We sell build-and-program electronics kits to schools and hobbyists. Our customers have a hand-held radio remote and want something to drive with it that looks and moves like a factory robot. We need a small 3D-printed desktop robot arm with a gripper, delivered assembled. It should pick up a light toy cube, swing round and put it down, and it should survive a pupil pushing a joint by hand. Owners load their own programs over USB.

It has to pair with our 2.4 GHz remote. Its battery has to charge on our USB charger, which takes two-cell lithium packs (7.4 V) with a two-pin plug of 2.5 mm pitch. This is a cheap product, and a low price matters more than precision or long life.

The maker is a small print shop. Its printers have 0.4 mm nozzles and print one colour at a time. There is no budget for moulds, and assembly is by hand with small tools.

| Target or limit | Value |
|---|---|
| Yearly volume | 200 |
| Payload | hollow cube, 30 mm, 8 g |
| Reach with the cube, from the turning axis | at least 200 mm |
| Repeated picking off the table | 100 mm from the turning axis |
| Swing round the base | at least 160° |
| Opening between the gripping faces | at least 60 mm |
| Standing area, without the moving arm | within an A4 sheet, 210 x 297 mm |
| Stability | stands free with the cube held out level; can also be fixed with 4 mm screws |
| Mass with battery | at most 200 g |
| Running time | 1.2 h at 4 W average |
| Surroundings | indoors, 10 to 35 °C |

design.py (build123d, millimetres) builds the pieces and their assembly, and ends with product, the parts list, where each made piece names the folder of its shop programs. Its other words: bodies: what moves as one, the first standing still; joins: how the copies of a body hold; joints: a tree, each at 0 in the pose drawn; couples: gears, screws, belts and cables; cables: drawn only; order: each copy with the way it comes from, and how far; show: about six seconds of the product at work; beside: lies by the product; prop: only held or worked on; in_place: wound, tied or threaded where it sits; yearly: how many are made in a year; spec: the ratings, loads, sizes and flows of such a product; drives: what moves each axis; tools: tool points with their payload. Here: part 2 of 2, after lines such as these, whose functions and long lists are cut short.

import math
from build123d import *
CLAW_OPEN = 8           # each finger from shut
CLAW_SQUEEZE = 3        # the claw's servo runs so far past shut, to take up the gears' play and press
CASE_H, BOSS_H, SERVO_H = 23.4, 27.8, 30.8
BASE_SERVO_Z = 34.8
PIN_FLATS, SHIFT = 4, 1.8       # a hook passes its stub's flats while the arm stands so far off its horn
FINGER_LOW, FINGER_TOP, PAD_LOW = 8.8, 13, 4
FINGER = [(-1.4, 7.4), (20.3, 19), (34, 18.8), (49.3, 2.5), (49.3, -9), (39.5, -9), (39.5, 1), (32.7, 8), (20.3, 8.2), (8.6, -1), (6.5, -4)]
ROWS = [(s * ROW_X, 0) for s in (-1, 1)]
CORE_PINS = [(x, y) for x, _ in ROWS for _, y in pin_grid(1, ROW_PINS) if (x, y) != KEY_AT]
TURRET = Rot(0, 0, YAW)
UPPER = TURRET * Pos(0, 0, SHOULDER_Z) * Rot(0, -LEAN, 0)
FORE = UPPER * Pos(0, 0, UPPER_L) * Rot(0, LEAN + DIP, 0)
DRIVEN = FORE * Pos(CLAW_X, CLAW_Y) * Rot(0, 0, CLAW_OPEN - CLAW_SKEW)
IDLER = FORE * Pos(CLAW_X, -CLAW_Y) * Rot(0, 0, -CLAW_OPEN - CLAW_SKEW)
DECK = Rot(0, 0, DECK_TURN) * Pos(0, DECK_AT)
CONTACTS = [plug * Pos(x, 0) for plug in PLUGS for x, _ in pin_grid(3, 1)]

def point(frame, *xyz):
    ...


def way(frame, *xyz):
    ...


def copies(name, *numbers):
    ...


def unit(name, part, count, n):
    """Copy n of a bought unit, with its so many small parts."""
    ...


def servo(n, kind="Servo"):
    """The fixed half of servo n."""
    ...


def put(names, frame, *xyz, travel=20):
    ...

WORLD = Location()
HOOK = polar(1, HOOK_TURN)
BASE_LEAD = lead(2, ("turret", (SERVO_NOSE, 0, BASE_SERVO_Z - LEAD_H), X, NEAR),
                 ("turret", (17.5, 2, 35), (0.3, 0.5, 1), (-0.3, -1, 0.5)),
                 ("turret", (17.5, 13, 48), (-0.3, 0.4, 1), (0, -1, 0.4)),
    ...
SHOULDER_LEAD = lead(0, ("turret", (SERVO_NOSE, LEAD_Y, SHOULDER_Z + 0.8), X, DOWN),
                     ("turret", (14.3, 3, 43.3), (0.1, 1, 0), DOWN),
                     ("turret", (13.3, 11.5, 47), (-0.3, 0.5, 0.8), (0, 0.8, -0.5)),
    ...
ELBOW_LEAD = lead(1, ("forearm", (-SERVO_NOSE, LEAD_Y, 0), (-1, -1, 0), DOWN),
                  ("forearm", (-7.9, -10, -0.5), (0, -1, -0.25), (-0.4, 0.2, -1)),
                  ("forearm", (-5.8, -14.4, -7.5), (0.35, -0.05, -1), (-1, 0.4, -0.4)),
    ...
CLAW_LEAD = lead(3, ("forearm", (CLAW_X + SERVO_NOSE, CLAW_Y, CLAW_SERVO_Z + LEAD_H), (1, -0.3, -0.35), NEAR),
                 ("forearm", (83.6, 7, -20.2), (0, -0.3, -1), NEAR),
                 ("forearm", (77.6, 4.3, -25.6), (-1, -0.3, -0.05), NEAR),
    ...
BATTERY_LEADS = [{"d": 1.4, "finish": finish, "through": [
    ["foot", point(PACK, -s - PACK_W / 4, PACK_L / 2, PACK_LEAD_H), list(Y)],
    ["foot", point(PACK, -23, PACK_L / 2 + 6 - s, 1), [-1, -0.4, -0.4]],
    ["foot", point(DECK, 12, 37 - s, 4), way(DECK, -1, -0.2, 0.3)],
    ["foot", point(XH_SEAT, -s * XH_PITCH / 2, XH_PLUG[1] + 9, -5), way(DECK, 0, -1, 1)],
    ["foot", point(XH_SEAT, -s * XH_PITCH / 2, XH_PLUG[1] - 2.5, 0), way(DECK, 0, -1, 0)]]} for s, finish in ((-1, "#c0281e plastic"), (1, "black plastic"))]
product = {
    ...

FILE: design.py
    "joins": [*[[name, "Receiver board-1", "solder"] for name in (*copies("Servo header pin", *range(1, len(CONTACTS) + 1)), *copies("Controller socket", 1, 2), "Battery socket-1")],
              *[[f"Controller header pin-{k + 1}", "Controller board-1", "solder"] for k in range(len(CORE_PINS))],
              *[[f"Controller header pin-{k + 1}", f"Controller socket-{1 if x < 0 else 2}", "press"] for k, (x, _) in enumerate(CORE_PINS)],
              ["Socket key-1", "Controller socket-1", "press"],
              *[[f"Plug contact-{k + 1}", f"Servo header pin-{k + 1}", "press"] for k in range(len(CONTACTS))],
              ["Battery plug-1", "Battery socket-1", "press"],
              ["Battery strap-1", "Foot-1", "tie"]],
    # Base, shoulder and elbow have their servos' 180 degrees; where these start is set by the horns' place on the splines
    "joints": [
        {"name": "base", "type": "hinge", "on": "foot", "moves": "turret", "at": [0, 0, BASE_SERVO_Z - BOSS_H], "axis": [0, 0, 1], "range": [-85, 95]},
        {"name": "shoulder", "type": "hinge", "on": "turret", "moves": "upper arm", "at": point(UPPER, 0, 0, 0), "axis": way(UPPER, 0, 1, 0), "range": [-60, 120]},
        {"name": "elbow", "type": "hinge", "on": "upper arm", "moves": "forearm", "at": point(FORE, 0, 0, 0), "axis": way(FORE, 0, -1, 0), "range": [0, 180]},
        {"name": "claw", "type": "hinge", "on": "forearm", "moves": "driven finger", "at": point(DRIVEN, 0, 0, FINGER_LOW), "axis": way(FORE, 0, 0, 1), "range": [-CLAW_OPEN - CLAW_SQUEEZE, 60 - CLAW_OPEN]},
        {"name": "idler", "type": "hinge", "on": "forearm", "moves": "idler finger", "at": point(IDLER, 0, 0, 2), "axis": way(FORE, 0, 0, 1)},
    ],
    "couples": [{"follows": "idler", "drive": "claw", "ratio": -1, "between": ["Idler finger-1", "Driven finger-1"]}],
    # Each servo drives its joint directly: 0.10 N m at stall on 5 V, 0.14 s for 60 degrees. No lasting torque is published, and half of stall is taken.
    "drives": [{"joint": name, "by": [f"{kind} case-{n}", f"{kind} output-{n}"], "rated": 0.05, "peak": 0.1, "speed": 430, "brake": False}
               for name, kind, n in (("base", "Servo", 1), ("shoulder", "Servo", 2), ("elbow", "Servo", 3), ("claw", "Long-lead servo", 1))],
    "tools": [{"on": "Driven finger-1", "at": point(DRIVEN, (FINGER[4][0] + FINGER[5][0]) / 2, FINGER[4][1], FINGER_LOW), "payload_kg": 0.008}],
    # Rails: 6 to 8.4 V, 2.6 A at most, from the battery through the 3 A fuse F1 of the receiver; 5 V, 3 A, from its converter U1, which switch SW1 turns on and off;
    # 3.3 V, 0.6 A, from regulator U2 of the controller. Four stalled servos draw 2.6 A from the 5 V rail.
    # Each servo holds its own driver and potentiometer. Its lead carries ground, 5 V and the pulse: base (IO5) and claw (IO4) from header J3,
    # shoulder (IO3) and elbow (IO2) from header J2. There is no brake, limit switch or stop button; the radio remote is a unit of its own.
    "cables": [*BASE_LEAD, *SHOULDER_LEAD, *ELBOW_LEAD, *CLAW_LEAD, *BATTERY_LEADS],
    # Zeroing: each servo is driven by a servo tester before its horn goes on, to 1.45 ms (base), 1.17 ms (shoulder), 0.5 ms (elbow) and 1.5 ms (claw).
    # The links go on as drawn: the turret with its back to the deck, the arms where their hooks pass the stubs' flats, the fingers evenly open.
    # The nearest tooth is within 9 degrees, and a servo has 10 to spare: it is jogged until the horn drops into its recess, and that pulse is stored as the joint's zero.
    "order": [
        put("Foot-1", WORLD, 0, 0, 1),
        put("Horn-1", WORLD, 0, 0, 1),
        {"group": "turret", "steps": [
            put("Turret-1", WORLD, 0, 0, 1),
            # In from the near side with its lead in the window, then up on to its seats
            {"put": [*servo(1), "Servo output-1"], "path": [[0, 0, -2.5], point(TURRET, 0, -30, 0)]},
            put(copies("Ear screw", 1, 2), WORLD, 0, 0, -1),
            put([*servo(2), "Servo output-2"], WORLD, 0, 0, 1),
            put(copies("Ear screw", 3, 4), TURRET, 0, 1, 0),
            put("Horn-2", TURRET, 0, 1, 0)]},
        put("@turret", WORLD, 0, 0, 1),
        put("Foot screw-1", WORLD, 0, 0, -1),
        # The hook goes over the stub's flats, and the stub then guides the arm sideways on to the horn
        {"put": ["Upper arm-1"], "path": [point(TURRET, 0, SHIFT, 0), [40 * v for v in way(UPPER, -HOOK[0], 0, HOOK[1])]]},
        put("Horn screw-1", UPPER, 0, 1, 0),
        {"group": "forearm", "steps": [
            put("Forearm-1", FORE, 0, 0, 1),
            put([*servo(3), "Servo output-3"], FORE, 0, 0, 1),
            put(copies("Ear screw", 5, 6), FORE, 0, 1, 0),
            put("Horn-3", FORE, 0, 1, 0),
            put([*servo(1, "Long-lead servo"), "Long-lead servo output-1"], FORE, 0, 0, -1),
            put(copies("Ear screw", 7, 8), FORE, 0, 0, -1),
            put("Idler finger-1", FORE, 0, 0, 1),
            put("Idler washer-1", FORE, 0, 0, -1),
            put("Idler screw-1", FORE, 0, 0, -1),
            {"group": "driven finger", "steps": [put("Driven finger-1", FORE, 0, 0, 1), put("Horn-4", FORE, 0, 0, 1), put(copies("Horn arm screw", 1, 2), FORE, 0, 0, -1)]},
            put("@driven finger", FORE, 0, 0, 1),
            put("Horn screw-3", FORE, 0, 0, 1)]},
        {"put": ["@forearm"], "path": [point(TURRET, 0, -SHIFT, 0), [40 * v for v in way(UPPER, HOOK[0], 0, HOOK[1])]]},
        put("Horn screw-2", UPPER, 0, 1, 0),
        {"group": "receiver", "steps": [
            put("Receiver board-1", WORLD, 0, 0, 1),
            *[put(unit("Servo header", "Servo header pin", 6, n), WORLD, 0, 0, 1) for n in (1, 2)],
            put("Battery socket-1", WORLD, 0, 0, 1),
            put(copies("Controller socket", 1, 2), WORLD, 0, 0, -1),
            put("Socket key-1", WORLD, 0, 0, -1),
            {"group": "controller", "steps": [
                put("Controller board-1", WORLD, 0, 0, 1),
                *[put([f"Controller header-{n}", *[f"Controller header pin-{k}" for k, (x, _) in enumerate(CORE_PINS, 1) if x == row]], WORLD, 0, 0, 1) for n, (row, _) in enumerate(ROWS, 1)]]},
            put("@controller", WORLD, 0, 0, -1)]},
        put("@receiver", WORLD, 0, 0, 1),
        put(copies("Board screw", 1, 2, 3, 4), WORLD, 0, 0, 1),
        # The plugs come on their leads; the claw's is first threaded through the forearm's windows, and with the elbow's between the rungs
        *[put(unit("Servo plug", "Plug contact", 3, n), WORLD, 0, 0, 1) for n in (1, 2, 3, 4)],
        put("Battery-1", WORLD, 0, 0, 1),
        {"put": ["Battery strap-1"], "in_place": "tied"},
        put("Battery plug-1", DECK, 0, 1, 0),
        put("Cube-1", WORLD, 0, 0, 1),
    ],
    "beside": ["Cube-1"],
    "show": [{"move": {"base": 27, "shoulder": 30, "elbow": 45, "claw": 30}, "seconds": 1.2},
             {"move": {"shoulder": 62, "elbow": 27}, "seconds": 1},
             {"move": {"claw": 21}, "seconds": 0.5},
             {"move": {"claw": 30}, "seconds": 0.4},
             {"move": {"shoulder": 25, "elbow": 70}, "seconds": 0.9},
             {"move": {"base": -65, "shoulder": 50, "elbow": 95, "claw": -6}, "seconds": 1.3},
             {"move": {"base": 0, "shoulder": 0, "elbow": 0, "claw": 0}, "seconds": 1.2}],
    "spec": {"grams": 175, "volts": 7.4, "watts": 4, "run_hours": 1.2},
}
